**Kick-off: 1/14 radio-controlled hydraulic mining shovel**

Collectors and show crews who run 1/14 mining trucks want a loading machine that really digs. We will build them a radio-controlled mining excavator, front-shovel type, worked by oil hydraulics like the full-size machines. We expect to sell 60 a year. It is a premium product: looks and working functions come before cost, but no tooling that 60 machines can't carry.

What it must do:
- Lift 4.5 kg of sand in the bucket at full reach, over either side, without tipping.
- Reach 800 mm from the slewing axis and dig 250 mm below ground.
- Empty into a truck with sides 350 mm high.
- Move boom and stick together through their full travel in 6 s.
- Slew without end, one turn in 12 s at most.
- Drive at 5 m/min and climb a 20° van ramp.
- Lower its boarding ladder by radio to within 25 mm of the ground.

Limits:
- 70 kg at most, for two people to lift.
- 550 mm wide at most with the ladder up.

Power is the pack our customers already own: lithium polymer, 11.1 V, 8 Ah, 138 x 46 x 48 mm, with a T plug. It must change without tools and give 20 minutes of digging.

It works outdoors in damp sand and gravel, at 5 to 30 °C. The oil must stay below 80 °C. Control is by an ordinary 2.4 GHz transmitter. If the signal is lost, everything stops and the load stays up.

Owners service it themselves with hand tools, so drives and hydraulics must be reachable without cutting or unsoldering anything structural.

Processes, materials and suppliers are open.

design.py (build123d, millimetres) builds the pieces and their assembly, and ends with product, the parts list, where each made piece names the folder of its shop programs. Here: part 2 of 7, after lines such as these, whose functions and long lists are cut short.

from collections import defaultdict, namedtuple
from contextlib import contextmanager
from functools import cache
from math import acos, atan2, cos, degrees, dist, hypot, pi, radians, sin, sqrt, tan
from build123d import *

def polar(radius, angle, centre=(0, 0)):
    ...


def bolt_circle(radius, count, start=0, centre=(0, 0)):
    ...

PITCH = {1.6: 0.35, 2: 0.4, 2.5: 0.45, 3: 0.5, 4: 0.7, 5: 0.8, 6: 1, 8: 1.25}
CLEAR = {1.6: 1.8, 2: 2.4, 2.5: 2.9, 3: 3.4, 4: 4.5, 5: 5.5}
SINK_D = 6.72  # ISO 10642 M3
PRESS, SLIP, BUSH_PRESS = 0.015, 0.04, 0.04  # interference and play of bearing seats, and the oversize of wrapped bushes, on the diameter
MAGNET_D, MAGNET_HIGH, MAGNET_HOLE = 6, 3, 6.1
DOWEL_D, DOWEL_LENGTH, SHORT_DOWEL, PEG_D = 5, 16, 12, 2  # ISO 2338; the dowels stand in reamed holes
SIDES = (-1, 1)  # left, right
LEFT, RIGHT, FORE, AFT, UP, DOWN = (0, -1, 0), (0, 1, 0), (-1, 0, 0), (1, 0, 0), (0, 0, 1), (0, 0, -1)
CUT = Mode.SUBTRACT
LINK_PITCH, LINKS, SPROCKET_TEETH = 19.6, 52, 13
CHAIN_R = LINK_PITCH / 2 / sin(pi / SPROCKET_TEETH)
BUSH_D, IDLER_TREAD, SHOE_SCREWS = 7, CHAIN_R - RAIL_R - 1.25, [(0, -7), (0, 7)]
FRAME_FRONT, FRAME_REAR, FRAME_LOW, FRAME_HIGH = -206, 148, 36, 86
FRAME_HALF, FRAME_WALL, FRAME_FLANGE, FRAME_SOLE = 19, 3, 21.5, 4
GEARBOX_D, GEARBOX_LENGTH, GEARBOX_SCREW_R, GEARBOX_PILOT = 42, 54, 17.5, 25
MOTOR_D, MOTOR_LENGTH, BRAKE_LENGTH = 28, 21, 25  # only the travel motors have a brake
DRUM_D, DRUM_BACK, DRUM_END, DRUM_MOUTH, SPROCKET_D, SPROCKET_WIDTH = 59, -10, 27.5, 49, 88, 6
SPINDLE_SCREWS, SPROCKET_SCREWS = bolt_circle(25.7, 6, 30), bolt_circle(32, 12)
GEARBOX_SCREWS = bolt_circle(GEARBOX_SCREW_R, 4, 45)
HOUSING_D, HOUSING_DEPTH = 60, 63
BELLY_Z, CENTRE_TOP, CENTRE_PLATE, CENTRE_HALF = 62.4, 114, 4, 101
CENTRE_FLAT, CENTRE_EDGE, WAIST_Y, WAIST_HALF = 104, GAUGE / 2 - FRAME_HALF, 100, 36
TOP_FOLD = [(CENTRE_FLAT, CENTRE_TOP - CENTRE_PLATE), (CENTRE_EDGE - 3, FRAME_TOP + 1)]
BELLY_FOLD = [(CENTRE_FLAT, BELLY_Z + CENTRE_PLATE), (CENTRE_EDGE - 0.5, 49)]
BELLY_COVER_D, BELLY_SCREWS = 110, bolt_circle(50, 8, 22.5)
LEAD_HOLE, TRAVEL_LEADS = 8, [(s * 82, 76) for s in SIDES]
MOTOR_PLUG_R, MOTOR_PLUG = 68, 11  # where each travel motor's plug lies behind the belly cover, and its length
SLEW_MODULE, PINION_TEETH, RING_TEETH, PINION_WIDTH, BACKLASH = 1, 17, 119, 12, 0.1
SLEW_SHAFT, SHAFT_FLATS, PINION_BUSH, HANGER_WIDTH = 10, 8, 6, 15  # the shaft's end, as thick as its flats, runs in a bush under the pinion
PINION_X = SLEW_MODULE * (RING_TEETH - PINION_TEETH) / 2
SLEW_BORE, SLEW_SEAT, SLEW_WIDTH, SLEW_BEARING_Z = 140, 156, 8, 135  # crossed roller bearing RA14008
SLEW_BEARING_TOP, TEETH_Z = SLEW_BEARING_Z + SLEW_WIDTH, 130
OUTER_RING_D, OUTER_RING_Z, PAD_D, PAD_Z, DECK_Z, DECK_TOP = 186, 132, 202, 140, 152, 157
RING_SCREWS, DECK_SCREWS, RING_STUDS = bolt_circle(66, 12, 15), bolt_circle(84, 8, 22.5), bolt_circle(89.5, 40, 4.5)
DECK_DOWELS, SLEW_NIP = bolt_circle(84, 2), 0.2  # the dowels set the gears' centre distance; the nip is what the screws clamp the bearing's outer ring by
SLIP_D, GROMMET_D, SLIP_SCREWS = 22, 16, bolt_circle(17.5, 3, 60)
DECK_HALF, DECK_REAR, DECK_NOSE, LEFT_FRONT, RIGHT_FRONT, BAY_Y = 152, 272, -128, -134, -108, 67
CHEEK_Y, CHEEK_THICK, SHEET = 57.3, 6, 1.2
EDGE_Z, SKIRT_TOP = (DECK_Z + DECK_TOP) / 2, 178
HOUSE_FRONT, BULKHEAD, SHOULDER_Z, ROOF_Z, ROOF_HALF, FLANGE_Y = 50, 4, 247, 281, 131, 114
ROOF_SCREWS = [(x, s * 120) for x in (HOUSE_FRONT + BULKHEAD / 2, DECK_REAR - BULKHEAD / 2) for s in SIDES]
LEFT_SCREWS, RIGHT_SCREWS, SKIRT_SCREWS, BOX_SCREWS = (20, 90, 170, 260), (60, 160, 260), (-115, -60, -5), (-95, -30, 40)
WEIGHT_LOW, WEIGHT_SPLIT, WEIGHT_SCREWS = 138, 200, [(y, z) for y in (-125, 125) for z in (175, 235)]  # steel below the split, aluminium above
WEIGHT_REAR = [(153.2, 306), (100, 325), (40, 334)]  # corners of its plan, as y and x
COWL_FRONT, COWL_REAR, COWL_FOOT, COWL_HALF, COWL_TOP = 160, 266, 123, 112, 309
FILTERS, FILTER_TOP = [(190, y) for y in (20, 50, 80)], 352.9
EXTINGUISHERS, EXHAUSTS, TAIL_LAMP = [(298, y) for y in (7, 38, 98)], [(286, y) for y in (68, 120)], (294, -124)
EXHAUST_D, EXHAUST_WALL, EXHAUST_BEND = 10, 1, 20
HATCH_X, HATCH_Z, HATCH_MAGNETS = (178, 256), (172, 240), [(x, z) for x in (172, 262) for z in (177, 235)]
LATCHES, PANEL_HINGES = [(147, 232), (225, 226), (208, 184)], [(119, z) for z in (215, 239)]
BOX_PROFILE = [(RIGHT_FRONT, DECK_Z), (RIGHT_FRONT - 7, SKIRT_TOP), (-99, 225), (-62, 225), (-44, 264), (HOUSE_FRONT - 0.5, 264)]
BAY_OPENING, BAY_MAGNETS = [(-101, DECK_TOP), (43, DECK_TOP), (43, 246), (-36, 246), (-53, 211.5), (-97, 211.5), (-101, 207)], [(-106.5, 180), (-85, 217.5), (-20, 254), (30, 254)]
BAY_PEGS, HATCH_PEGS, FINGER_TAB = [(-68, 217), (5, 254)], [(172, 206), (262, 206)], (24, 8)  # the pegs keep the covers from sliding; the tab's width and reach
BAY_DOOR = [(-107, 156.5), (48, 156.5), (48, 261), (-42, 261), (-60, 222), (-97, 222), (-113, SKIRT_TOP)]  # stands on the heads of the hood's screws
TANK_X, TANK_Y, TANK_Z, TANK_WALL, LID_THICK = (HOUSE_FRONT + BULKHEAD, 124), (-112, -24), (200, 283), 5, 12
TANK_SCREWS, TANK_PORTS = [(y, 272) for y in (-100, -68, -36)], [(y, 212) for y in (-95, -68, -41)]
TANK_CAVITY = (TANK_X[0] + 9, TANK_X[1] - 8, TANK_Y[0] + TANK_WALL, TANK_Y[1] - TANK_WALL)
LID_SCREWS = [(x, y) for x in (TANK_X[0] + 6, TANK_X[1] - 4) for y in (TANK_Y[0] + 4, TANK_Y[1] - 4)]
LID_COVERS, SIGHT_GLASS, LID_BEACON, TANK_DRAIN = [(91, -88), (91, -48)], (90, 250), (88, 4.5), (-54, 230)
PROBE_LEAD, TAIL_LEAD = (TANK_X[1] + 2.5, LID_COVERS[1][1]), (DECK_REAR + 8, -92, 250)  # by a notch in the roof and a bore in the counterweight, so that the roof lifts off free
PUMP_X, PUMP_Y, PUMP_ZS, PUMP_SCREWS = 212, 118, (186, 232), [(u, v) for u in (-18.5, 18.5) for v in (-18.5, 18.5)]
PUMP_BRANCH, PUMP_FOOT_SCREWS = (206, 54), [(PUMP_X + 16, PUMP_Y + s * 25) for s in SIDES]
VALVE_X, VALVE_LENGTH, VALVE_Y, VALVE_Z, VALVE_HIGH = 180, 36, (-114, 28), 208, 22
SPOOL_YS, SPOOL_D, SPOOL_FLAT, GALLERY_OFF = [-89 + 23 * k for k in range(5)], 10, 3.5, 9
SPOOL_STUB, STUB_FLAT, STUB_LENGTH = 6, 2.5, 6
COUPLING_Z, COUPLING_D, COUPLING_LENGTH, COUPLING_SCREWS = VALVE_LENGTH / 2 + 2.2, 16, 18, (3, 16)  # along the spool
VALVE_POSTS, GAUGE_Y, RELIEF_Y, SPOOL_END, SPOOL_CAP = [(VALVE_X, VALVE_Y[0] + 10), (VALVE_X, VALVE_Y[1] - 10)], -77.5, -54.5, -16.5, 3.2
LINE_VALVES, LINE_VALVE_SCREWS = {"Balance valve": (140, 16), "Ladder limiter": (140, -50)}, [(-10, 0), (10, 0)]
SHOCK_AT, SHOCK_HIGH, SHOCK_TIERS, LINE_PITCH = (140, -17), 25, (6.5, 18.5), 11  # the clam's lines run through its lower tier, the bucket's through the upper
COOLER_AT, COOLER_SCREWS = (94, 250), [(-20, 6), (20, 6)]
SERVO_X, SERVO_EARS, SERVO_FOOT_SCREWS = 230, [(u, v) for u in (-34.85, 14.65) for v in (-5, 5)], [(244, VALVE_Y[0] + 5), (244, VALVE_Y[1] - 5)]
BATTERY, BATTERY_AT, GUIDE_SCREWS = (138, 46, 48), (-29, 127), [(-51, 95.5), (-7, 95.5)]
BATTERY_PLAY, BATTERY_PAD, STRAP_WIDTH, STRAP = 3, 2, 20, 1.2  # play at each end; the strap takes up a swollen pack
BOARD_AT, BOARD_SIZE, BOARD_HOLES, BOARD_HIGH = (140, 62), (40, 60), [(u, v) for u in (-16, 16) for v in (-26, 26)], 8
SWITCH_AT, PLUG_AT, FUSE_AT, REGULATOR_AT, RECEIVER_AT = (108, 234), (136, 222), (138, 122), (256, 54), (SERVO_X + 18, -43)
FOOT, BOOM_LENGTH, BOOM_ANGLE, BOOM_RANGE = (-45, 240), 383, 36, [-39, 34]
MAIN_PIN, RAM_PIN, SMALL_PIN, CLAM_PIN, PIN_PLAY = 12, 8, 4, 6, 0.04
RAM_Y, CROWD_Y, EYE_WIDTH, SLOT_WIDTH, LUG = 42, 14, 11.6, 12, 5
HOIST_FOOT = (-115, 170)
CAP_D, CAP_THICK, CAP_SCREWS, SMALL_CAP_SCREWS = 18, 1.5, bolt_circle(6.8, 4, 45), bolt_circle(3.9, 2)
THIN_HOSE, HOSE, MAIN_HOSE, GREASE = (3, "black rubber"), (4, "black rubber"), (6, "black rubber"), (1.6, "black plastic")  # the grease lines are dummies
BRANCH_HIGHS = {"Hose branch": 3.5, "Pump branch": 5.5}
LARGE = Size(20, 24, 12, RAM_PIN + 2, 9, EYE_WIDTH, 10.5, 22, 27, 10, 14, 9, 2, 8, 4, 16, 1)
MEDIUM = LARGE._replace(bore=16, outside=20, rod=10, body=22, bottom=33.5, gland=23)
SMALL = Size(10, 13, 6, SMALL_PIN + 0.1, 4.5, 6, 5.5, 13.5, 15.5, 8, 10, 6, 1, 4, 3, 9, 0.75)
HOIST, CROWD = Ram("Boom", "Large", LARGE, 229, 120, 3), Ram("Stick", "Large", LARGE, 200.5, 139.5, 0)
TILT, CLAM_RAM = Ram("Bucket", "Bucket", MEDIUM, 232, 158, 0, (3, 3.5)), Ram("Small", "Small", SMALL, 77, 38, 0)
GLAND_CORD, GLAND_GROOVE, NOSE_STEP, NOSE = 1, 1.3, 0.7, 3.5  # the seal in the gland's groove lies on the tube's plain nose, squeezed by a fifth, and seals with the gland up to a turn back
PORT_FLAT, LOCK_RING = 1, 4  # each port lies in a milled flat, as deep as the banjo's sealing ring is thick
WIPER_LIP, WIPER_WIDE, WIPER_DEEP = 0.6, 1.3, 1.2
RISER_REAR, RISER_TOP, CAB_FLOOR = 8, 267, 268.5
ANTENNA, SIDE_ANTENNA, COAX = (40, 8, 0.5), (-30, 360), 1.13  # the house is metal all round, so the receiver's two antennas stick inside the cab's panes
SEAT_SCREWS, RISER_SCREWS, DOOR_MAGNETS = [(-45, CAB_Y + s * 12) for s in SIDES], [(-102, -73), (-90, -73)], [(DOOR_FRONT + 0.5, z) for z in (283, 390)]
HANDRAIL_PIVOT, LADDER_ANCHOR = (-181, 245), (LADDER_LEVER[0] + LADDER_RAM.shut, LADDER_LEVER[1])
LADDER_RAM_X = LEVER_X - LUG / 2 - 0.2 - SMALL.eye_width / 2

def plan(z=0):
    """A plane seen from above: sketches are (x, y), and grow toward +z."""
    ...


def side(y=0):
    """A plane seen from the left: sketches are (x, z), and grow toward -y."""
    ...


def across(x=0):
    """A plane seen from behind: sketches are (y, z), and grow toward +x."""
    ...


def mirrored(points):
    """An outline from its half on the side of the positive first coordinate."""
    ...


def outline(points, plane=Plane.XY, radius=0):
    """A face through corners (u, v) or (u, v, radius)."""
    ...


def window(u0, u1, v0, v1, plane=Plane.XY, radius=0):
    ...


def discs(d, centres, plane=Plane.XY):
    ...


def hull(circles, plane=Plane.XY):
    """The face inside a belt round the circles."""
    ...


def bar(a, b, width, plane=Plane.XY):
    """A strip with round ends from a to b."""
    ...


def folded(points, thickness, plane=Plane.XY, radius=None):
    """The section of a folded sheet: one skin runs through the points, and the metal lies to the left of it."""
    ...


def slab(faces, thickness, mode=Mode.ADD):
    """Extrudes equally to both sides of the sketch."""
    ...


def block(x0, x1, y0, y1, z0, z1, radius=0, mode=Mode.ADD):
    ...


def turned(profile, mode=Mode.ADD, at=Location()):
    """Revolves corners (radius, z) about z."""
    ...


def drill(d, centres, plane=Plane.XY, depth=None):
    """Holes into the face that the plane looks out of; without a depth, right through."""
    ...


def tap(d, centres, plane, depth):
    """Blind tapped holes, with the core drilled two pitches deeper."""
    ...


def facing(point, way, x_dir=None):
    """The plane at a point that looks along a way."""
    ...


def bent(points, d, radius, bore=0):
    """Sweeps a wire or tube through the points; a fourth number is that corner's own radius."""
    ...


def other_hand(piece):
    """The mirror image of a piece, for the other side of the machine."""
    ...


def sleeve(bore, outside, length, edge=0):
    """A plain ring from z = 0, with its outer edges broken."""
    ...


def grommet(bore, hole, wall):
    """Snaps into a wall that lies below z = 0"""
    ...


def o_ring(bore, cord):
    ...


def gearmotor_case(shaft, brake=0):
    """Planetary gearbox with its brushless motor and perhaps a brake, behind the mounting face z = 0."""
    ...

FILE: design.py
def make_sprocket():
    seat = BUSH_D / 2 + 0.15
    with BuildPart() as sprocket:
        slab(discs(SPROCKET_D, [(0, 0)]), SPROCKET_WIDTH)
        for k in range(SPROCKET_TEETH):
            angle = 360 * k / SPROCKET_TEETH
            slab(hull([(*polar(CHAIN_R, angle), seat), (*polar(CHAIN_R + 6, angle), seat + 3)]), SPROCKET_WIDTH, CUT)
        drill(DRUM_D + 0.3, [(0, 0)])
        drill(CLEAR[2], SPROCKET_SCREWS)
    return sprocket.part


def make_motor_housing():
    """Stands on the frame's doubler at z = 0."""
    r, bore, end = HOUSING_D / 2, GEARBOX_D / 2 + 0.4, HOUSING_DEPTH
    with BuildPart() as housing:
        turned([(bore, 0), (r, 0), (r, end - 3), (r - 1, end - 2), (18, end - 2), (17, end), (0, end), (0, end - 2.5), (MOTOR_D / 2 + 1, end - 2.5), (MOTOR_D / 2 + 1, end - 5), (bore, end - 5)])
        drill(CLEAR[3], SPINDLE_SCREWS)
        drill(6, SPINDLE_SCREWS, plan(end), end - 9)
        drill(6, [(0, 25)], across(r), 12)  # for the leads of motor and brake
    return housing.part


# ---------------------------------------------------------------- Centre frame

def centre_plate(fold, half):
    """A folded plate that is cut back between the legs."""
    with BuildPart() as plate:
        slab(folded(fold, CENTRE_PLATE, across(), 5), 2 * half)
        for s in SIDES:
            block(-WAIST_HALF, WAIST_HALF, *sorted((s * (WAIST_Y - 2), s * 170)), 0, CENTRE_TOP + 1, mode=CUT)
    return plate.part


def make_centre_top():
    with BuildPart() as plate:
        add(centre_plate([(-y, z) for y, z in TOP_FOLD[::-1]] + TOP_FOLD, CENTRE_HALF + 2))
        drill(4, RING_SCREWS)
        drill(GROMMET_D, [(0, 0)])
    return plate.part


def make_centre_belly():
    with BuildPart() as plate:
        add(centre_plate(BELLY_FOLD[::-1] + [(-y, z) for y, z in BELLY_FOLD], CENTRE_HALF + 2))
        drill(88, [(0, 0)])
        drill(2.5, BELLY_SCREWS)
    return plate.part


def make_centre_wall():
    (flat, low), (edge, foot) = BELLY_FOLD
    half = [(flat, low), (edge, foot), (CENTRE_EDGE, foot), (CENTRE_EDGE, FRAME_HIGH - 0.5), (TOP_FOLD[1][0], FRAME_HIGH - 0.5), TOP_FOLD[1], (*TOP_FOLD[0], 5)]
    with BuildPart() as wall:
        slab(outline(mirrored(half), across()), FRAME_WALL)
        drill(LEAD_HOLE, TRAVEL_LEADS, across())  # for the travel motors' leads
    return wall.part


def make_centre_web():
    end = CENTRE_HALF - FRAME_WALL
    with BuildPart() as web:
        slab(window(-end, end, BELLY_FOLD[0][1], TOP_FOLD[0][1], side()), FRAME_WALL)
    return web.part


def make_frame_eye():
    with BuildPart() as eye:
        slab(hull([(-9, 0, 0), (9, 0, 0), (0, 7, 6)], across()), 3)
        drill(5, [(0, 7)], across())
    return eye.part


def make_rotor_grommet():
    """Grips the slip ring's rotor in the centre frame's top."""
    return grommet(11.6, GROMMET_D, CENTRE_PLATE)


def make_frame_grommet():
    return grommet(5.5, LEAD_HOLE, FRAME_WALL)


def make_riser_grommet():
    return grommet(5.5, LEAD_HOLE, CAB_FLOOR - RISER_TOP)


def make_belly_cover():
    with BuildPart() as cover:
        extrude(discs(BELLY_COVER_D, [(0, 0)]), -1.5)
        drill(CLEAR[2.5], BELLY_SCREWS)
    return cover.part


# ---------------------------------------------------------------- Slewing ring

def involute_teeth(teeth, inner, outer, thickness, start, steps):
    """Corners of the teeth of a spur gear (or of a ring's gaps) that are so thick on the pitch circle."""
    pitch = SLEW_MODULE * teeth / 2
    base = pitch * cos(radians(20))
    involute = lambda r: tan(a := acos(min(base / r, 1))) - a
    low = max(inner, base)
    radii = ([inner] if inner < base else []) + [low + (outer - low) * k / steps for k in range(steps + 1)]
    flank = [(r, degrees(thickness / 2 / pitch + involute(pitch) - involute(r))) for r in radii]
    return [polar(r, start + 360 * k / teeth + s * a) for k in range(teeth) for s in SIDES for r, a in flank[::-s]]


def ring_gear_gaps():
    pitch = SLEW_MODULE * RING_TEETH / 2
    return involute_teeth(RING_TEETH, pitch - 0.85 * SLEW_MODULE, pitch + 1.25 * SLEW_MODULE, pi * SLEW_MODULE / 2 + BACKLASH, 0, 2)


def make_ring_gear():
    seat, top = (SLEW_BORE - SLIP) / 2, SLEW_BEARING_TOP - 0.1
    with BuildPart() as ring:
        turned([(62, CENTRE_TOP), (78, CENTRE_TOP), (78, OUTER_RING_Z - 1), (seat + 3.5, OUTER_RING_Z - 1), (seat + 3.5, SLEW_BEARING_Z), (seat, SLEW_BEARING_Z),
                (seat, top - 0.5), (seat - 0.5, top), (58, top), (58, TEETH_Z), (62, TEETH_Z)])
        extrude(outline(ring_gear_gaps(), plan(TEETH_Z)), top - TEETH_Z, mode=CUT)
        drill(CLEAR[4], RING_SCREWS)
    return ring.part


def make_slew_bearing_inner():
    return sleeve(SLEW_BORE, 147.9, SLEW_WIDTH)


def make_slew_bearing_outer():
    return sleeve(148, SLEW_SEAT, SLEW_WIDTH, 0.4)


def make_bearing_clamp():
    with BuildPart() as clamp:
        extrude(discs(SLEW_BORE + 6, [(0, 0)]), 2)
        drill(123, [(0, 0)])
        drill(CLEAR[4], RING_SCREWS)
    return clamp.part


def make_outer_ring():
    seat, r, top = (SLEW_SEAT + SLIP) / 2, OUTER_RING_D / 2, PAD_Z - SLEW_NIP
    with BuildPart() as ring:
        turned([(seat - 3, OUTER_RING_Z), (r - 0.5, OUTER_RING_Z), (r, OUTER_RING_Z + 0.5), (r, top), (seat + 0.5, top), (seat, top - 0.5), (seat, SLEW_BEARING_Z), (seat - 3, SLEW_BEARING_Z)])
        drill(4, DECK_SCREWS)
        drill(2, RING_STUDS)
    return ring.part


def make_ring_stud():
    with BuildPart() as stud:
        extrude(outline(bolt_circle(4 / sqrt(3), 6)), 5)
        extrude(discs(2, [(0, 0)]), -3)
        drill(2, [(0, 0)], plan(5), 3.5)
    return stud.part


def make_slew_pad():
    seat, r = (SLEW_SEAT + SLIP) / 2, PAD_D / 2
    with BuildPart() as pad:
        turned([(seat + 0.5, PAD_Z), (r - 0.5, PAD_Z), (r, PAD_Z + 0.5), (r, DECK_Z), (seat - 3, DECK_Z), (seat - 3, SLEW_BEARING_TOP), (seat, SLEW_BEARING_TOP), (seat, PAD_Z + 0.5)])
        drill(CLEAR[4], DECK_SCREWS)
        drill(DOWEL_D, DECK_DOWELS)
    return pad.part


# ---------------------------------------------------------------- Deck

def make_deck():
    edge = [(LEFT_FRONT, -DECK_HALF, 2), (DECK_REAR, -DECK_HALF), (DECK_REAR, DECK_HALF), (RIGHT_FRONT, DECK_HALF), (RIGHT_FRONT, BAY_Y - 3), (DECK_NOSE, BAY_Y - 9), (DECK_NOSE, -BAY_Y), (LEFT_FRONT, -BAY_Y)]
    motor = [(PINION_X + u, v) for u, v in GEARBOX_SCREWS]
    with BuildPart() as deck:
        extrude(outline(edge, plan(DECK_Z)), DECK_TOP - DECK_Z)
        drill(CLEAR[4], DECK_SCREWS)
        drill(DOWEL_D, DECK_DOWELS)
        drill(GEARBOX_PILOT, [(PINION_X, 0)])
        with Locations(facing((0, 0, DECK_Z), DOWN)), Locations(*motor):
            CounterSinkHole(CLEAR[3] / 2, SINK_D / 2, counter_sink_angle=90)
        drill(SLIP_D + 0.5, [(0, 0)])
        drill(CLEAR[3], RISER_SCREWS)
        drill(3, [(x + u, y + v) for x, y in (*LINE_VALVES.values(), SHOCK_AT) for u, v in LINE_VALVE_SCREWS])
        drill(3, [PUMP_BRANCH, *SLIP_SCREWS, *GUIDE_SCREWS, *SERVO_FOOT_SCREWS, *((BOARD_AT[0] + u, BOARD_AT[1] + v) for u, v in BOARD_HOLES)])
        drill(4, [*PUMP_FOOT_SCREWS, *VALVE_POSTS])
        tap(2, [(x, EDGE_Z) for x in LEFT_SCREWS + SKIRT_SCREWS], side(-DECK_HALF), 7)
        tap(2, [(x, -EDGE_Z) for x in RIGHT_SCREWS + BOX_SCREWS], facing((0, DECK_HALF, 0), RIGHT), 6)
    return deck.part


def make_foot_cheek():
    with BuildPart() as cheek:
        slab(hull([(-95, DECK_TOP, 0), (22, DECK_TOP, 0), (*FOOT, 20)], side()), CHEEK_THICK)
        drill(MAIN_PIN, [FOOT], side())
        drill(28, [(-42, 188)], side())
        drill(1.6, keeper_holes(FOOT, MAIN_PIN, 270), side())
    return cheek.part


def make_hoist_lug():
    x, z = HOIST_FOOT
    with BuildPart() as lug:
        slab(hull([(DECK_NOSE, DECK_TOP, 0), (x + 18, DECK_TOP, 0), (x, z, 11)], side()), LUG)
        drill(RAM_PIN, [HOIST_FOOT], side())
        drill(1.6, [(x + u, z + v) for u, v in CAP_SCREWS], side())
    return lug.part


def house_section(low):
    """The inside of the side panels, on the right."""
    return [(DECK_HALF, low), (DECK_HALF, SHOULDER_Z), (ROOF_HALF, ROOF_Z - SHEET)]


def bulkhead(openings):
    with BuildPart() as plate:
        extrude(outline(mirrored([(*p, 2 * (k > 0)) for k, p in enumerate(house_section(DECK_TOP))]), across()), BULKHEAD)
        slab(openings, 3 * BULKHEAD, CUT)
        tap(2, [(BULKHEAD / 2, y) for _, y in ROOF_SCREWS[:2]], plan(ROOF_Z - SHEET), 7)
    return plate.part


def make_front_bulkhead():
    with BuildPart() as plate:
        add(bulkhead([outline([(-22, DECK_TOP), (62, DECK_TOP), (62, 269, 6), (-22, 269, 6)], across()), window(80, 140, DECK_TOP + 10, 205, across(), 6)]))
        drill(CLEAR[3], [*TANK_SCREWS, *((COOLER_AT[0] + u, COOLER_AT[1] + v) for u, v in COOLER_SCREWS)], across())
        slab(window(PLUG_AT[0] - 7.1, PLUG_AT[0] + 7.1, PLUG_AT[1] - 4.1, PLUG_AT[1] + 4.1, across()), 3 * BULKHEAD, CUT)
        drill(12.2, [SWITCH_AT], across())
    return plate.part


def make_rear_bulkhead():
    with BuildPart() as plate:
        add(bulkhead([window(y - 45, y + 45, DECK_TOP + 18, 262, across(), 10) for y in (-55, 55)]))
        drill(CLEAR[5], WEIGHT_SCREWS, across())
    return plate.part


def weight_facets():
    """The planes that bound the counterweight's tail: upright ones round its plan, and bevels above and below."""
    corners = [(x, -y) for y, x in WEIGHT_REAR] + [(x, y) for y, x in WEIGHT_REAR[::-1]]
    for a, b in zip(corners, corners[1:]):
        out = Vector(b[1] - a[1], a[0] - b[0]).normalized()
        yield facing((*a, 0), out)
        yield facing((*a, SHOULDER_Z - 20), out + Vector(0, 0, 0.2))
        yield facing((*a, SKIRT_TOP), out - Vector(0, 0, 0.2))


def weight_part(cut):
    """The part of the counterweight that the plane of the cut looks away from."""
    half = [(DECK_HALF - 6, WEIGHT_LOW), (DECK_HALF + SHEET, DECK_Z), (DECK_HALF + SHEET, SHOULDER_Z), (ROOF_HALF + 1, ROOF_Z)]
    with BuildPart() as weight:
        extrude(outline(mirrored(half), across(DECK_REAR)), WEIGHT_REAR[-1][1] - DECK_REAR + 1)
        for facet in (*weight_facets(), cut):
            split(bisect_by=facet, keep=Keep.BOTTOM)
        tap(5, [(-y, z) for y, z in WEIGHT_SCREWS], facing((DECK_REAR, 0, 0), FORE, LEFT), 14)
    return weight.part


def make_counterweight_foot():
    return weight_part(plan(WEIGHT_SPLIT))


def make_counterweight():
    with BuildPart() as weight:
        add(weight_part(facing((0, 0, WEIGHT_SPLIT), DOWN)))
        tap(4, EXTINGUISHERS, plan(ROOF_Z), 8)
        tap(2, [TAIL_LAMP], plan(ROOF_Z), 6)
        x, y, z = TAIL_LEAD
        drill(6, [(x, y)], plan(ROOF_Z), ROOF_Z - z + 4)
        drill(5.5, [(-y, z)], facing((DECK_REAR, 0, 0), FORE, LEFT), x - DECK_REAR)
        drill(EXHAUST_D + 0.1, EXHAUSTS, plan(ROOF_Z), 8)
    return weight.part


def make_extinguisher():
    with BuildPart() as bottle:
        turned([(0, -6), (1.6, -6), (2, -5.6), (2, -1.2), (1.5, -1.2), (1.5, 0), (11, 0), (11, 35, 6), (4.5, 39), (4.5, 42), (8, 44), (8, 46), (2, 46), (2, 48), (0, 48)])
    return bottle.part


def exhaust_path():
    return [(0, 0, -8), (0, 0, 19), (46, 0, 36)]


def make_exhaust():
    with BuildPart() as tube:
        bent(exhaust_path(), EXHAUST_D, EXHAUST_BEND, EXHAUST_D - 2 * EXHAUST_WALL)
    return tube.part


def make_work_lamp():
    """Stands on its stud at z = 0, and shines toward -x."""
    with BuildPart() as lamp:
        extrude(discs(2, [(0, 0)]), -3)
        extrude(discs(4, [(0, 0)]), 3)
        extrude(window(-4.5, 4.5, 3, 12, across(-4), 1), 7)
    return lamp.part


def make_lamp_lens():
    with BuildPart() as lens:
        extrude(window(-3.6, 3.6, 3.9, 11.1, across(-4), 0.6), -0.8)
    return lens.part


def make_deck_lamp():
    with BuildPart() as lamp:
        block(-4, 4, -4, 4, 0, 1.2, 0.8)
    return lamp.part


def make_beacon():
    with BuildPart() as beacon:
        turned([(1, -3), (1.5, -3), (1.5, 0), (6, 0), (6, 4), (5.2, 4), (4.8, 15, 2), (0, 15), (0, 8), (3.5, 8), (3.5, 1.5), (1, 1.5)])  # its leads leave by the hollow stud
    return beacon.part


# ---------------------------------------------------------------- Covers

def side_panel():
    """Folded from the deck's edge over the shoulder; as it stands on the right."""
    with BuildPart() as panel:
        extrude(folded([*house_section(DECK_Z), (FLANGE_Y, ROOF_Z - SHEET)][::-1], SHEET, across(HOUSE_FRONT), 2), DECK_REAR - HOUSE_FRONT)
        drill(CLEAR[2], ROOF_SCREWS[1::2], plan(ROOF_Z), SHEET)
    return panel.part


def shoulder_plane():
    """On the right shoulder's outside: x runs aft, y down the slope from its lower edge."""
    (y0, z0), (y1, z1) = house_section(0)[1:]
    return facing((0, y0, z0), (0, z1 - z0, y0 - y1)).offset(SHEET)


def ladder_link_slot():
    return window(LADDER_RAM_X - 4.2, LADDER_RAM_X + 4.2, LADDER_ANCHOR[1] - 6, LADDER_ANCHOR[1] + 13, side(), 1)


def make_left_panel():
    seam, top = 1, -31
    with BuildPart() as right:
        add(side_panel())
        layer(window(RISER_REAR + 2, HOUSE_FRONT, DECK_Z, SKIRT_TOP, side()), DECK_HALF, DECK_HALF + SHEET)
        louvres = [bar((x, v), (x + length, v), 2, shoulder_plane()) for x, length in ((186, 26), (222, 24), (256, 10)) for v in range(top + 5, -6, 5)]
        door_tops = [window(x0, x1, top, top + seam, shoulder_plane()) for x0, x1 in ((183, 215), (221, 248))]
        extrude([*louvres, *door_tops, *(window(x, x + seam, top + 2, -5, shoulder_plane()) for x in (124, 167, 180, 217.5, 250))], -SHEET, mode=CUT)
        seams = [window(x, x + seam, z0, z1, side()) for x in (124, 167, 180, 217.5, 250) for z0, z1 in ((168, 203), (206, SHOULDER_Z - 5))]
        layer([*seams, window(133, 161, 180, 194, side(), 1) + ladder_link_slot(), *discs(5.1, LATCHES, side()), *discs(CLEAR[2], [(x, EDGE_Z) for x in LEFT_SCREWS], side())], DECK_HALF, DECK_HALF + SHEET, CUT)
    return other_hand(right.part)


def make_right_panel():
    with BuildPart() as panel:
        add(side_panel())
        extrude([bar((66, v), (160, v), 2, shoulder_plane()) for v in range(-28, -6, 6)], -SHEET, mode=CUT)
        grille = [window(64, 162, z, z + 6, side(), 1.5) for z in range(172, 240, 9)]
        layer([*grille, window(*HATCH_X, *HATCH_Z, side(), 2), *discs(MAGNET_HOLE, HATCH_MAGNETS, side()), *discs(CLEAR[2], HATCH_PEGS, side()), *discs(CLEAR[2], [(x, EDGE_Z) for x in RIGHT_SCREWS], side())], DECK_HALF, DECK_HALF + SHEET, CUT)
    return panel.part


def finger_tab(x, z):
    """Is folded outward from a cover's top edge, to peel it off its magnets."""
    width, reach = FINGER_TAB
    slab(folded([(reach, z + 5), (0, z + 5), (0, z - 1)], SHEET, across(x)), width)


def make_pump_hatch():
    with BuildPart() as hatch:
        layer(window(HATCH_X[0] - 11, HATCH_X[1] + 11, HATCH_Z[0] - 3, HATCH_Z[1] + 3, side(), 2), 0, SHEET)
        slab([bar((x, z), (x + 30, z), 2.5, side()) for x in (183, 221) for z in range(184, 232, 6)], 4, CUT)
        finger_tab(sum(HATCH_X) / 2, HATCH_Z[1] + 3)
        drill(PEG_D + 0.05, HATCH_PEGS, side())
    return hatch.part


def make_door_latch():
    with BuildPart() as latch:
        block(-4.5, 4.5, -4.5, 4.5, 0, 1.5, 2.5)
        block(-2.5, 2.5, -1, 1, 1.5, 2.3, 0.5)
        extrude(discs(5, [(0, 0)]), -2)
    return latch.part


def make_panel_hinge():
    """A dummy, like the latches."""
    with BuildPart() as leaf:
        block(-4, 4, -4.5, 4.5, 0, 1, 0.5)
        slab(window(2, 4, 0, 2.2, side(), 0.9), 9)
        extrude(discs(2.4, [(-1.5, s * 2.3) for s in SIDES]), 1.8)
    return leaf.part

def make_roof():
    with BuildPart() as roof:
        block(HOUSE_FRONT - 2, DECK_REAR, 4 - ROOF_HALF, ROOF_HALF - 4, ROOF_Z, ROOF_Z + SHEET, 2)
        block(TANK_X[0] - 0.5, TANK_X[1] + 0.5, TANK_Y[0] - 0.5, TANK_Y[1] + 0.5, ROOF_Z, ROOF_Z + SHEET, 1, CUT)
        block(COWL_FRONT + 16, COWL_REAR - 8, -100, 100, ROOF_Z, ROOF_Z + SHEET, 5, CUT)
        mesh = [(66 + 10 * i + 5 * (j % 2), 6 * j - 6) for i in range(9) for j in range(19)]
        extrude([outline([(x - 3.6, y), (x, y - 4.3), (x + 3.6, y), (x, y + 4.3)], plan(ROOF_Z)) for x, y in mesh], SHEET, mode=CUT)
        drill(CLEAR[2], ROOF_SCREWS)
        extrude(bar(PROBE_LEAD, (TANK_X[1] - 3, PROBE_LEAD[1]), 5, plan(ROOF_Z)), SHEET, mode=CUT)
        block(LID_BEACON[0] - 7, LID_BEACON[0] + 12, -ROOF_HALF, TANK_Y[0], ROOF_Z, ROOF_Z + SHEET, mode=CUT)  # lets the roof lift past the tank's beacon
    return roof.part


def cowl_section():
    return [(-COWL_FOOT, ROOF_Z + SHEET), (-COWL_HALF, COWL_TOP - SHEET), (COWL_HALF, COWL_TOP - SHEET), (COWL_FOOT, ROOF_Z + SHEET)]


def make_cowl():
    """The engine hood, with a raked front and slanting louvres."""
    (y0, z0), (y1, z1) = cowl_section()[3], cowl_section()[2]
    slope = hypot(y0 - y1, z1 - z0)
    with BuildPart() as right:
        extrude(folded([(0, z1), (y1, z1), (y0, z0)], SHEET, across(COWL_FRONT), 2), COWL_REAR - COWL_FRONT)
        flank_plane = facing((0, y0, z0), (0, z1 - z0, y0 - y1))
        rakes = [outline([(COWL_FRONT, 1), (COWL_FRONT + 16, 2 - slope), (COWL_FRONT + 16, -slope - 5), (COWL_FRONT - 1, -slope - 5), (COWL_FRONT - 1, 1)], flank_plane)]
        slab([*rakes, *(bar((x, -6), (x + 16, 7 - slope), 3, flank_plane) for x in range(COWL_FRONT + 14, COWL_REAR - 20, 8))], 4 * SHEET, CUT)
        block(COWL_FRONT, COWL_FRONT + 16, 0, COWL_HALF + 3, z1 - 3, COWL_TOP + 1, mode=CUT)
    with BuildPart() as cowl:
        add(right.part)
        mirror(about=Plane.XZ)
        drill(CLEAR[3], FILTERS)
    return cowl.part


def make_cowl_end():
    (y0, z0), (y1, z1) = cowl_section()[3], cowl_section()[2]
    with BuildPart() as end:
        slab(outline(mirrored([(y0, z0), (y1, z1, 2)]), across()), SHEET)
        slab([window(y - 14, y + 14, z0 + 8, z0 + 16, across(), 2) for y in (-70, 70)], SHEET, CUT)
    return end.part


def make_air_filter():
    top = FILTER_TOP - COWL_TOP
    with BuildPart() as hood:
        turned([(0, 0), (8, 0), (8, 4), (6.5, 4), (6.5, 10), (7.5, 10), (7.5, 13), (6.5, 13), (6.5, top - 20), (12, top - 20), (12, top, 5), (0, top)])
        tap(3, [(0, 0)], facing((0, 0, 0), DOWN), 8)
    return hood.part


def make_battery_hood():
    with BuildPart() as hood:
        layer(folded(BOX_PROFILE, SHEET, side(), 2), BAY_Y + SHEET, DECK_HALF)
    return hood.part


def hood_side(low):
    return outline([(BOX_PROFILE[0][0] + (BOX_PROFILE[1][0] - BOX_PROFILE[0][0]) * (low - DECK_Z) / (SKIRT_TOP - DECK_Z), low), *BOX_PROFILE[1:], (BOX_PROFILE[-1][0], low)], side())


def make_outer_hood_side():
    with BuildPart() as plate:
        slab(hood_side(DECK_Z), SHEET)
        slab(outline(BAY_OPENING, side(), 0.8), SHEET, CUT)
        drill(MAGNET_HOLE, BAY_MAGNETS, side())
        drill(CLEAR[2], BAY_PEGS, side())
        drill(CLEAR[2], [(x, EDGE_Z) for x in BOX_SCREWS], side())
    return plate.part


def make_battery_door():
    """Comes off by hand, for the battery, its plug and the main switch."""
    with BuildPart() as door:
        layer(outline(BAY_DOOR, side(), 2), 0, SHEET)
        finger_tab(30, BAY_DOOR[2][1])
        drill(PEG_D + 0.05, BAY_PEGS, side())
    return door.part


def make_inner_hood_side():
    with BuildPart() as plate:
        slab(hood_side(DECK_TOP), SHEET)
    return plate.part


# ---------------------------------------------------------------- Slew drive

def make_slew_gearmotor():
    return gearmotor_case(SLEW_SHAFT)


def make_slew_shaft():
    r, journal, step_z = SLEW_SHAFT / 2, (SHAFT_FLATS - PIN_PLAY) / 2, DECK_TOP - TEETH_Z - 0.5
    end = DECK_TOP - TEETH_Z + PINION_BUSH
    with BuildPart() as shaft:
        turned([(0, -3.9), (r, -3.9), (r, step_z), (journal, step_z), (journal, end - 0.5), (journal - 0.5, end), (0, end)])
        for s in SIDES:
            block(*sorted((s * SHAFT_FLATS / 2, s * SLEW_SHAFT)), -r, r, 6, end, mode=CUT)
    return shaft.part


def make_pinion_hanger():
    """Welded under the deck and reamed in line with the gearbox's seat, it carries the shaft's end below the pinion"""
    low, tip = TEETH_Z - PINION_BUSH - 2, PINION_X + 6.8
    with BuildPart() as hanger:
        slab(outline([(PINION_X - 29, DECK_Z), (PINION_X - 29, low, 8), (tip, low), (tip, TEETH_Z), (PINION_X - 13, TEETH_Z, 3), (PINION_X - 13, DECK_Z)], side()), HANGER_WIDTH)
        drill(SHAFT_FLATS + 2, [(PINION_X, 0)])
    return hanger.part


def make_pinion_bush():
    return sleeve(SHAFT_FLATS, SHAFT_FLATS + 2 + BUSH_PRESS, PINION_BUSH, 0.3)


def pinion_bore():
    """Fits the shaft's two flats."""
    half, r = (SHAFT_FLATS + SLIP) / 2, (SLEW_SHAFT + SLIP) / 2
    return discs(2 * r, [(0, 0)])[0] & window(-half, half, -2 * r, 2 * r)


def make_slew_pinion():
    pitch, width = SLEW_MODULE * PINION_TEETH / 2, PINION_WIDTH
    with BuildPart() as pinion:
        extrude(outline(involute_teeth(PINION_TEETH, pitch - 1.25 * SLEW_MODULE, pitch + SLEW_MODULE, pi * SLEW_MODULE / 2 - BACKLASH, 0, 4)), width)
        extrude(discs(14, [(0, 0)], plan(width)), 8)
        extrude(pinion_bore(), width + 8, mode=CUT)
        drill(3, [(0, width + 4)], across(7), 7)
    return pinion.part


def make_slip_ring():
    with BuildPart() as ring:
        turned([(6.1, -26), (SLIP_D / 2, -26), (SLIP_D / 2, 0), (22, 0), (22, 2.5), (SLIP_D / 2, 2.5), (SLIP_D / 2, 12), (0, 12), (0, -20), (6.1, -20)])
        drill(CLEAR[3], SLIP_SCREWS)
    return ring.part


def make_slip_ring_rotor():
    with BuildPart() as rotor:
        turned([(0, -20.1), (6, -20.1), (6, CENTRE_TOP - DECK_TOP - 8), (0, CENTRE_TOP - DECK_TOP - 8)])
    return rotor.part


# ---------------------------------------------------------------- Hydraulic station

def make_tank():
    (x0, x1), (y0, y1), (z0, z1) = TANK_X, TANK_Y, TANK_Z
    with BuildPart() as tank:
        block(x0, x1, y0, y1, z0, z1, 3)
        block(*TANK_CAVITY, z0 + TANK_WALL, z1, 12, CUT)
        tap(2.5, LID_SCREWS, plan(z1), 7)
        tap(3, [(-y, z) for y, z in TANK_SCREWS], facing((x0, 0, 0), FORE, LEFT), 5.5)
        drill(8, TANK_PORTS, across(x1), 12)
        drill(5, [TANK_DRAIN], across(x1), 12)
        drill(8, [SIGHT_GLASS], side(y0), 12)
    return tank.part


def make_tank_gasket():
    with BuildPart() as gasket:
        block(*TANK_X, *TANK_Y, 0, 1, 3)
        block(*TANK_CAVITY, 0, 1, 12, CUT)
        drill(CLEAR[2.5], LID_SCREWS)
    return gasket.part


def make_tank_lid():
    with BuildPart() as lid:
        block(*TANK_X, *TANK_Y, 0, LID_THICK - 3, 3)
        extrude(discs(30, LID_COVERS, plan(LID_THICK - 3)), 3)
        drill(1.5, [c for centre in LID_COVERS for c in bolt_circle(12, 8, 0, centre)], plan(LID_THICK), 1.5)
        drill(CLEAR[2.5], LID_SCREWS)
        drill(8, LID_COVERS)
        tap(3, [LID_BEACON], side(TANK_Y[0]), 5)
        drill(2, [(LID_BEACON[0], TANK_Y[0] + 4.5)], plan(LID_THICK - 3), LID_BEACON[1])  # lets the beacon's leads out
    return lid.part


def plug(reach):
    with BuildPart() as body:
        extrude(outline(bolt_circle(6.4, 6)), 3)
        extrude(discs(8, [(0, 0)]), -reach)
    return body.part


def make_filler_plug():
    with BuildPart() as filler:
        add(plug(12))
        extrude(discs(6, [(0, 0)], plan(-12)), -30)
    return filler.part


def make_oil_probe():
    with BuildPart() as probe:
        add(plug(12))
        extrude(discs(3, [(0, 0)], plan(-12)), -55)
    return probe.part


def make_sight_glass():
    return plug(5)


def make_gallery_plug():
    return plug(8)


def sleeve_for(hose):
    """The outside of the knurled sleeve that grips a hose."""
    return 1.5 * hose[0] + 0.5


def straight_fitting(d, hose):
    with BuildPart() as fitting:
        extrude(outline(bolt_circle(d / 2 + 2, 6)), 3)
        extrude(discs(d, [(0, 0)]), -d)
        extrude(discs(sleeve_for(hose), [(0, 0)], plan(3)), 8)
        drill(d / 2, [(0, 0)])
    return fitting.part


def make_hose_fitting():
    return straight_fitting(5, HOSE)


def make_main_fitting():
    return straight_fitting(8, MAIN_HOSE)


def make_suction_fitting():
    """Its finger filter lies along the tank's floor."""
    with BuildPart() as fitting:
        add(make_main_fitting())
        add(sleeve(4, 6.5, 38).moved(Pos(0, 0, -46)))
        extrude(discs(6.5, [(0, 0)], plan(-46)), -1)
    return fitting.part


def hose_branch(stem, high):
    """Its stem points to -x, and its two arms, for the working hose, to +x."""
    with BuildPart() as branch:
        block(-5, 5, -7, 7, 0, 2 * high, 1)
        extrude(discs(3, [(0, 0)]), -4)
        extrude(discs(sleeve_for(stem), [(0, high)], across()), -13)
        extrude(discs(sleeve_for(HOSE), [(s * 3.5, high) for s in SIDES], across()), 13)
    return branch.part


def make_hose_branch():
    return hose_branch(HOSE, BRANCH_HIGHS["Hose branch"])


def make_pump_branch():
    return hose_branch(MAIN_HOSE, BRANCH_HIGHS["Pump branch"])


def make_pump():
    """Gear pump ahead of its flange at z = 0, brushless motor behind it."""
    with BuildPart() as pump:
        block(-22, 22, -22, 22, 0, 6, 3)
        block(-15, 15, -15, 15, -38, 0, 2)
        turned([(0, 6), (17, 6), (17, 10), (21, 10), (21, 46), (17, 50), (0, 50)])
        for s, hose in zip(SIDES, (MAIN_HOSE, HOSE)):
            extrude(discs(sleeve_for(hose), [(s * 7, 0)], plan(-38)), -10)
        drill(3, PUMP_SCREWS)
    return pump.part


def make_pump_bracket():
    with BuildPart() as bracket:
        layer(folded([(PUMP_X, PUMP_ZS[1] + 24), (PUMP_X, DECK_TOP + 3), (PUMP_X + 22, DECK_TOP + 3)][::-1], 3, side(), 3), PUMP_Y - 31, PUMP_Y + 31)
        slab(outline([(PUMP_Y + 31, PUMP_ZS[1] + 12), (PUMP_Y + 31, PUMP_ZS[1] + 24), (PUMP_Y + 24, PUMP_ZS[1] + 24)], across(PUMP_X)), 8, CUT)  # clears the panel's shoulder
        for z in PUMP_ZS:
            slab([window(PUMP_Y - 15.5, PUMP_Y + 15.5, z - 15.5, z + 15.5, across(PUMP_X), 2), *discs(CLEAR[3], [(PUMP_Y + u, z + v) for u, v in PUMP_SCREWS], across(PUMP_X))], 8, CUT)
        drill(CLEAR[4], PUMP_FOOT_SCREWS)
    return bracket.part


def make_valve_block():
    """Five rotary valves between a pressure gallery and a return gallery; each has one port above and one below."""
    (y0, y1), half, top = VALVE_Y, VALVE_LENGTH / 2, VALVE_HIGH / 2
    galleries = [(s * GALLERY_OFF, 0) for s in SIDES]
    with BuildPart() as valve:
        block(-half, half, y0, y1, -top, top)
        drill(SPOOL_D, [(y, 0) for y in SPOOL_YS], across())
        drill(8 - PITCH[8], galleries, side())
        layer(discs(8, galleries, side()), y0, y0 + 10, CUT)
        layer(discs(8, galleries, side()), y1 - 10, y1, CUT)
        drill(5, [(0, y) for y in SPOOL_YS])
        for d, y in ((5, GAUGE_Y), (8, RELIEF_Y)):
            drill(d, [(-GALLERY_OFF, y)], plan(top), 7)
            drill(d - PITCH[d], [(-GALLERY_OFF, y)], plan(top), top)
        drill(CLEAR[4], [(0, y) for _, y in VALVE_POSTS])
    return valve.part


def make_spool():
    """Along z from the block's middle. One flat opens to the pressure groove, the other to the return groove; both ports are shut within 14 degrees of the middle."""
    r, half, stub, collar = SPOOL_D / 2 - 0.01, VALVE_LENGTH / 2, (SPOOL_STUB - SLIP) / 2, COUPLING_Z - 0.2
    grooves = [(-GALLERY_OFF - 2, 4, r - 2), (GALLERY_OFF - 2, 4, r - 2), (half - 3.5, 2, r - 1.25)]
    lands = [p for z, wide, root in grooves for p in ((r, z), (root, z), (root, z + wide), (r, z + wide))]
    with BuildPart() as spool:
        turned([(0, SPOOL_END), (r - 1.55, SPOOL_END), (r - 1.25, SPOOL_END + 0.3), (r - 1.25, SPOOL_END + 2), (r, SPOOL_END + 2), *lands, (r, half + 0.2), (6.5, half + 0.2), (6.5, collar),
                (stub, collar), (stub, collar + STUB_LENGTH - 0.3), (stub - 0.3, collar + STUB_LENGTH), (0, collar + STUB_LENGTH)])
        for s in SIDES:
            block(-6, 6, *sorted((s * SPOOL_FLAT, s * 6)), *sorted((s * GALLERY_OFF, s * -3)), mode=CUT)
        block(STUB_FLAT, 6, -6, 6, collar + 1, collar + STUB_LENGTH, mode=CUT)  # for the coupling's set screw
        tap(3, [(0, 0)], facing((0, 0, SPOOL_END), DOWN), 6)
    return spool.part


def make_spool_cap():
    """Lies on the spool's end at z = 0. It closes the groove of the front seal, which so goes in last and passes no port, and it keeps the spool in its bore."""
    r, rim = SPOOL_D / 2 - 0.05, SPOOL_END + VALVE_LENGTH / 2 + 0.2
    with BuildPart() as cap:
        turned([(CLEAR[3] / 2, 0), (r, 0), (r, rim), (6.5, rim), (6.5, SPOOL_CAP), (CLEAR[3] / 2, SPOOL_CAP)])
    return cap.part


def make_spool_seal():
    return o_ring(7, 1.5)


def make_spool_coupling():
    """Passes the servo's torque to the spool and no side load."""
    with BuildPart() as coupling:
        add(sleeve(SPOOL_STUB, COUPLING_D, COUPLING_LENGTH, 0.4))
        extrude(discs(SPOOL_STUB, [(0, 0)], plan(STUB_LENGTH + 1)), COUPLING_LENGTH - 2 * STUB_LENGTH - 2)
        drill(2, [(0, z) for z in COUPLING_SCREWS], across(COUPLING_D / 2), COUPLING_D / 2)
    return coupling.part


def make_valve_post():
    with BuildPart() as post:
        high = VALVE_Z - VALVE_HIGH / 2 - DECK_TOP
        extrude(outline(bolt_circle(4, 6)), high)
        extrude(discs(4, [(0, 0)]), -5)
        drill(4, [(0, 0)], plan(high), 10)
    return post.part


def make_relief_valve():
    with BuildPart() as valve:
        extrude(discs(8, [(0, 0)]), -6)
        extrude(outline(bolt_circle(7.5, 6)), 22)
        extrude(discs(5, [(0, 0)], plan(22)), 7)
        extrude(discs(sleeve_for(MAIN_HOSE), [(0, 12)], across(4)), 11)
    return valve.part


def line_valve(outlet):
    """Lies in both lines of a cylinder, which run through it toward -x; it is set from above."""
    with BuildPart() as valve:
        block(-15, 15, -10, 10, 0, 15, 1)
        for end, hose in zip(SIDES, (outlet, HOSE)):
            extrude(discs(sleeve_for(hose), [(s * LINE_PITCH / 2, 7.5) for s in SIDES], across()), end * 23)
        extrude(outline(bolt_circle(4, 6), plan(15)), 6)
        drill(CLEAR[3], LINE_VALVE_SCREWS)
    return valve.part


def make_shock_valve():
    """Each of its four lines has a relief valve to the drain on top, and a check valve that fills it from there"""
    with BuildPart() as valve:
        block(-15, 15, -12, 12, 0, SHOCK_HIGH, 1)
        slab(discs(sleeve_for(HOSE), [(s * LINE_PITCH / 2, z) for s in SIDES for z in SHOCK_TIERS], across()), 46)
        extrude([outline(bolt_circle(2.9, 6, 0, (u * 4, v * 8)), plan(SHOCK_HIGH)) for u in SIDES for v in SIDES], 5)
        extrude(discs(sleeve_for(HOSE), [(0, 0)], plan(SHOCK_HIGH)), 9)
        drill(CLEAR[3], LINE_VALVE_SCREWS)
    return valve.part


def make_balance_valve():
    return line_valve(HOSE)


def make_ladder_limiter():
    return line_valve(THIN_HOSE)


def make_oil_cooler():
    """Hangs on its face at x = 0 under the roof's mesh, and blows upward."""
    with BuildPart() as cooler:
        block(0, 60, -28, 28, 0, 14, 1)
        block(5, 55, -25, 25, 14, 24, 3)
        extrude(discs(47, [(30, 0)], plan(14))[0] - discs(22, [(30, 0)], plan(14))[0], 10, mode=CUT)
        extrude([window(5, 55, y - 0.6, y + 0.6, plan(23)) for y in range(-18, 19, 6)], 1)  # the fan's guard
        extrude([window(9, 54, y - 1, y + 1) for y in range(-24, 25, 4)], 13, mode=CUT)
        extrude(discs(9.5, [(s * 14, 7) for s in SIDES], across(60)), 10)
        drill(3, COOLER_SCREWS, across(7), 7)
    return cooler.part


def make_gauge():
    """On its stem at z = 0; the dial looks toward -y."""
    with BuildPart() as gauge:
        extrude(discs(5, [(0, 0)]), -5)
        extrude(outline(bolt_circle(4.5, 6)), 20)
        slab(discs(25, [(0, 31)], side()), 12)
    return gauge.part


def make_valve_servo():
    with BuildPart() as servo:
        block(-30.3, 10.1, -10, 10, -26.7, 10, 1)
        block(-37.35, 17.15, -10, 10, 0, 2.5, 1.6)
        extrude(discs(13, [(0, 0)], plan(10)), 1.6)
        drill(4.4, SERVO_EARS)
        drill(6.3, [(0, 0)], plan(11.6), 2)
    return servo.part


def make_valve_servo_shaft():
    with BuildPart() as output:
        extrude(discs(5.9, [(0, 0)], plan(9.6)), 5.8)
    return output.part


def make_servo_bracket():
    with BuildPart() as bracket:
        layer(folded([(SERVO_X + 22, DECK_TOP + 3), (SERVO_X + 3, DECK_TOP + 3), (SERVO_X + 3, VALVE_Z + 22)], 3, side()), *VALVE_Y)
        slab(window(SPOOL_YS[0] - 10.5, SPOOL_YS[-1] + 10.5, VALVE_Z - 30.55, VALVE_Z + 10.35, across(SERVO_X)), 8, CUT)
        slab(discs(3, [(y + v, VALVE_Z + u) for y in SPOOL_YS for u, v in SERVO_EARS], across(SERVO_X)), 8, CUT)
        drill(CLEAR[3], SERVO_FOOT_SCREWS)
    return bracket.part


# ---------------------------------------------------------------- Electrics

def case(length, width, height):
    with BuildPart() as box:
        block(-length / 2, length / 2, -width / 2, width / 2, 0, height, 2)
    return box.part


def make_battery():
    length, width, height = BATTERY
    with BuildPart() as pack:
        slab(window(-width / 2, width / 2, 0, height, across(), 3), length)
    return pack.part


def make_battery_stop():
    with BuildPart() as stop:
        slab(outline(mirrored([(15, 0), (15, 12, 3)]), across()), 3)
    return stop.part


def make_battery_guide():
    """The pack is strapped against it; the strap runs through its slot and over its top."""
    back = -BATTERY[1] / 2 - SHEET
    with BuildPart() as guide:
        slab(folded([(back - 14, 0), (back + SHEET, 0), (back + SHEET, BATTERY_PAD + BATTERY[2])], SHEET, across()), 60)
        block(-STRAP_WIDTH / 2 - 1, STRAP_WIDTH / 2 + 1, back - 5, back + 2, 0, 6, mode=CUT)
        drill(CLEAR[3], [(x - BATTERY_AT[0], y - BATTERY_AT[1]) for x, y in GUIDE_SCREWS])
    return guide.part


def make_battery_pad():
    with BuildPart() as pad:
        block(-25, 25, -20, 20, 0, BATTERY_PAD)
    return pad.part


def make_battery_strap():
    """Round the pack and its guide, between the two pads; its loose end is the pack's pull."""
    front, back, top = BATTERY[1] / 2, -BATTERY[1] / 2 - SHEET, BATTERY_PAD + BATTERY[2]
    inside = lambda off: [(back - off, BATTERY_PAD - off, off), (front + off, BATTERY_PAD - off, 3 + off), (front + off, top + off, 3 + off), (back - off, top + off, off)]
    with BuildPart() as strap:
        slab(outline(inside(STRAP), across()) - outline(inside(0), across()), STRAP_WIDTH)
    return strap.part


def make_battery_socket():
    """Stands in the bulkhead, with its face at z = 0."""
    with BuildPart() as socket:
        block(-7, 7, -4, 4, -9, 0, 0.5)
    return socket.part


def make_battery_plug():
    with BuildPart() as plug_body:
        block(-7, 7, -4, 4, 0, 12, 0.5)
    return plug_body.part


def motor_connector(way):
    """Keyed by its one round side."""
    with BuildPart() as body:
        extrude(outline([(-6.5, 0), (6.5, 0, 2.5), (6.5, 5.5, 2.5), (-6.5, 5.5)], across()), way * MOTOR_PLUG)
    return body.part


def make_motor_socket():
    return motor_connector(-1)


def make_motor_plug():
    return motor_connector(1)


def finned_case(length, width):
    with BuildPart() as box:
        add(case(length, width, 14))
        for y in range(-8, 9, 4):
            block(-length / 2 + 8, length / 2 - 8, y - 1, y + 1, 10, 14, mode=CUT)
    return box.part


def make_pump_controller():
    return finned_case(56, 26)


def make_drive_controller():
    return finned_case(45, 24)


def make_receiver():
    return case(26, 47, 15)


def make_backup_pack():
    return case(22, 30, 20)


def make_antenna():
    """A film on z = 0, with the joint of its lead in the middle"""
    length, width, thick = ANTENNA
    with BuildPart() as film:
        block(-length / 2, length / 2, -width / 2, width / 2, 0, thick, 1)
        block(-1.5, 1.5, -2, 2, thick, thick + 1.5, 0.5)
    return film.part


def make_servo_regulator():
    return case(36, 20, 10)


def make_fuse_holder():
    return case(24, 54, 16)


def make_main_switch():
    """Its bush stands out of the panel at z = 0."""
    with BuildPart() as switch:
        block(-14, 14, -8, 8, -22, 0, 1)
        extrude(discs(12, [(0, 0)]), 10)
        extrude(discs(4, [(0, 0)], plan(10)), 14)
    return switch.part


def make_switch_nut():
    with BuildPart() as nut:
        extrude(outline(bolt_circle(8, 6)), 2.5)
        drill(12, [(0, 0)])
    return nut.part


def make_light_board():
    with BuildPart() as board:
        block(-BOARD_SIZE[0] / 2, BOARD_SIZE[0] / 2, -BOARD_SIZE[1] / 2, BOARD_SIZE[1] / 2, 0, 1.6)
        drill(3.2, BOARD_HOLES)
    return board.part


def make_board_post():
    with BuildPart() as post:
        extrude(outline(bolt_circle(5.5 / sqrt(3), 6)), BOARD_HIGH)
        extrude(discs(3, [(0, 0)]), -5)
        drill(3, [(0, 0)], plan(BOARD_HIGH), 6)
    return post.part


# ---------------------------------------------------------------- Cylinders

def tube_top(ram):
    return ram.shut - ram.size.eye_length - ram.packing - ram.size.head


def base_port(size):
    return (size.body + size.bottom - 3) / 2


def base_profile(size):
    """A round end for the eye, the body, and a spigot for the tube."""
    r, eye, spigot, end = size.outside / 2, size.eye_r + 0.5, size.bore / 2 - 0.05, size.bottom - 3
    return [(0, -eye), (eye, -eye, eye - 2), (eye, size.body), (r, size.body), (r, end), (spigot, end), (spigot, size.bottom - 0.4), (spigot - 0.4, size.bottom), (0, size.bottom)]


def cylinder_base(size, port_angle=0):
    """The port looks along +x, or is turned about the axis by an angle."""
    r, seat = size.outside / 2, size.outside / 2 - PORT_FLAT
    flat = Plane(Rot(0, 0, port_angle) * across(seat).location)
    with BuildPart() as base:
        turned(base_profile(size))
        for s in SIDES:
            block(-r, r, *sorted((s * size.eye_width / 2, s * r)), -r, size.body, mode=CUT)
        extrude(window(-r, r, size.body, size.bottom, flat), PORT_FLAT, mode=CUT)
        drill(size.pin, [(0, 0)], side())
        drill(size.port - PITCH[size.port], [(0, 0)], plan(size.bottom), size.bottom - base_port(size) + size.port / 2)
        drill(size.port - PITCH[size.port], [(0, base_port(size))], flat, seat)
        drill(size.port, [(0, base_port(size))], flat, size.port + 0.7)
    return base.part


def cylinder_tube(ram):
    size, top = ram.size, tube_top(ram)
    r, bore, nose, shoulder = size.outside / 2, size.bore / 2, size.outside / 2 - NOSE_STEP, top - NOSE
    with BuildPart() as tube:
        turned([(bore, size.bottom - 3), (r, size.bottom - 3), (r, shoulder - NOSE_STEP), (nose, shoulder), (nose, top - 0.4), (nose - 0.2, top), (bore + 0.25, top), (bore, top - 1)])
    return tube.part


def gland_port(size):
    return size.port + 0.5


def gland_grooves(size):
    """Where the grooves of the rod seal and of the wiper begin."""
    wiper = size.head - WIPER_LIP - WIPER_WIDE
    return wiper - 0.8 - 1.3 * size.cord, wiper


def cylinder_gland(size):
    """Screws onto the tube's end at z = 0, is turned back until its port points the right way, and is locked there by the ring. One flat seats the banjo, and the two take a spanner."""
    r, thread_r, rod, room = size.gland / 2, size.outside / 2, size.rod / 2 + 0.03, size.rod / 2 + size.cord / 2 + 0.5
    (seal, wiper), port, core = gland_grooves(size), gland_port(size), thread_r - 0.54 * size.pitch
    grooves = [p for z, wide, deep in ((wiper, WIPER_WIDE, WIPER_DEEP), (seal, 1.3 * size.cord, 0.85 * size.cord))
               for p in ((rod, z + wide), (size.rod / 2 + deep, z + wide), (size.rod / 2 + deep, z), (rod, z))]
    with BuildPart() as gland:
        turned([(thread_r, -size.socket), (r, -size.socket), (r, size.head - 1), (r - 1, size.head), (rod, size.head), *grooves,
                (rod, port + 1), (room, port + 1), (room, 0), (core, 0), (core, GLAND_GROOVE - NOSE), (thread_r + 0.1, GLAND_GROOVE - NOSE), (thread_r + 0.1, -NOSE), (thread_r, -NOSE)])
        for s in SIDES:
            block(*sorted((s * (r - PORT_FLAT), s * r)), -r, r, 0.8, size.head, mode=CUT)
        drill(size.port, [(0, port)], across(r), r)
    return gland.part


def lock_ring(size):
    """Runs on the tube's thread, and is drawn against the gland with a pin spanner."""
    with BuildPart() as ring:
        add(sleeve(size.outside, size.gland, LOCK_RING, 0.3))
        for angle in range(0, 360, 120):
            drill(1.5, [(0, LOCK_RING / 2)], Plane(Rot(0, 0, angle) * across(size.gland / 2).location), size.gland / 4)
    return ring.part


def wiper(size):
    """Its lip leans outward and scrapes the rod"""
    r = size.rod / 2
    with BuildPart() as ring:
        turned([(r + 0.4, 0), (r + WIPER_DEEP, 0), (r + WIPER_DEEP, WIPER_WIDE), (r - 0.1, WIPER_WIDE)])
    return ring.part


def piston_cord(size):
    return max(size.cord, 1.5)


def cylinder_piston(size):
    """Hangs from the rod's shoulder at z = 0."""
    r, cord = size.bore / 2 - 0.03, piston_cord(size)
    root, low, high = size.bore / 2 - 0.85 * cord, -size.piston / 2 - 0.65 * cord, -size.piston / 2 + 0.65 * cord
    with BuildPart() as piston:
        turned([(size.stud / 2, -size.piston), (r - 0.4, -size.piston), (r, 0.4 - size.piston), (r, low), (root, low), (root, high), (r, high), (r, -0.4), (r - 0.4, 0), (size.stud / 2, 0)])
        drill(size.port / 2 - 0.3, bolt_circle((size.bore + size.stud) / 4, 2), facing((0, 0, -size.piston), DOWN), size.piston / 5)  # for a pin spanner
    return piston.part


def rod_studs(ram):
    """How far the rod's threads reach into piston and eye."""
    return ram.size.piston - 0.5, ram.size.eye_length - ram.size.pin / 2 - 1 + ram.packing


def cylinder_rod(ram):
    size, length = ram.size, ram.stroke + ram.size.head
    r, stud, pitch = size.rod / 2, size.stud / 2, PITCH[size.stud]
    end = lambda reach: [(r, 0.3), (r - 0.3, 0), (stud - 0.7 * pitch, 0), (stud - 0.7 * pitch, -1.6 * pitch), (stud, -1.6 * pitch), (stud, 0.6 * pitch - reach), (stud - 0.6 * pitch, -reach), (0, -reach)]
    with BuildPart() as rod:
        turned(end(rod_studs(ram)[0]) + [(x, length - z) for x, z in reversed(end(rod_studs(ram)[1]))])
    return rod.part


def rod_eye(size, longer=0):
    """About its pin; the rod comes from -z."""
    neck, end = size.stud / 2 + 2, -size.eye_length - longer
    with BuildPart() as eye:
        slab(hull([(-neck, end, 0), (neck, end, 0), (0, 0, size.eye_r)], side()), size.eye_width)
        drill(size.pin, [(0, 0)], side())
        tap(size.stud, [(0, 0)], facing((0, 0, end), DOWN), size.eye_length - size.pin / 2)
    return eye.part


def make_large_base():
    return cylinder_base(LARGE)


def make_bucket_base():
    return cylinder_base(MEDIUM, 90)


def make_small_base():
    return cylinder_base(SMALL)


def make_boom_tube():
    return cylinder_tube(HOIST)


def make_stick_tube():
    return cylinder_tube(CROWD)


def make_bucket_tube():
    return cylinder_tube(TILT)


def make_small_tube():
    return cylinder_tube(CLAM_RAM)


def make_large_gland():
    return cylinder_gland(LARGE)


def make_bucket_gland():
    return cylinder_gland(MEDIUM)


def make_small_gland():
    return cylinder_gland(SMALL)


def make_large_lock_ring():
    return lock_ring(LARGE)


def make_bucket_lock_ring():
    return lock_ring(MEDIUM)


def make_small_lock_ring():
    return lock_ring(SMALL)


def make_large_wiper():
    return wiper(LARGE)


def make_bucket_wiper():
    return wiper(MEDIUM)


def make_small_wiper():
    return wiper(SMALL)


def make_large_piston():
    return cylinder_piston(LARGE)


def make_bucket_piston():
    return cylinder_piston(MEDIUM)


def make_small_piston():
    return cylinder_piston(SMALL)


def make_boom_rod():
    return cylinder_rod(HOIST)


def make_stick_rod():
    return cylinder_rod(CROWD)


def make_bucket_rod():
    return cylinder_rod(TILT)


def make_small_rod():
    return cylinder_rod(CLAM_RAM)


def make_rod_eye():
    return rod_eye(LARGE)
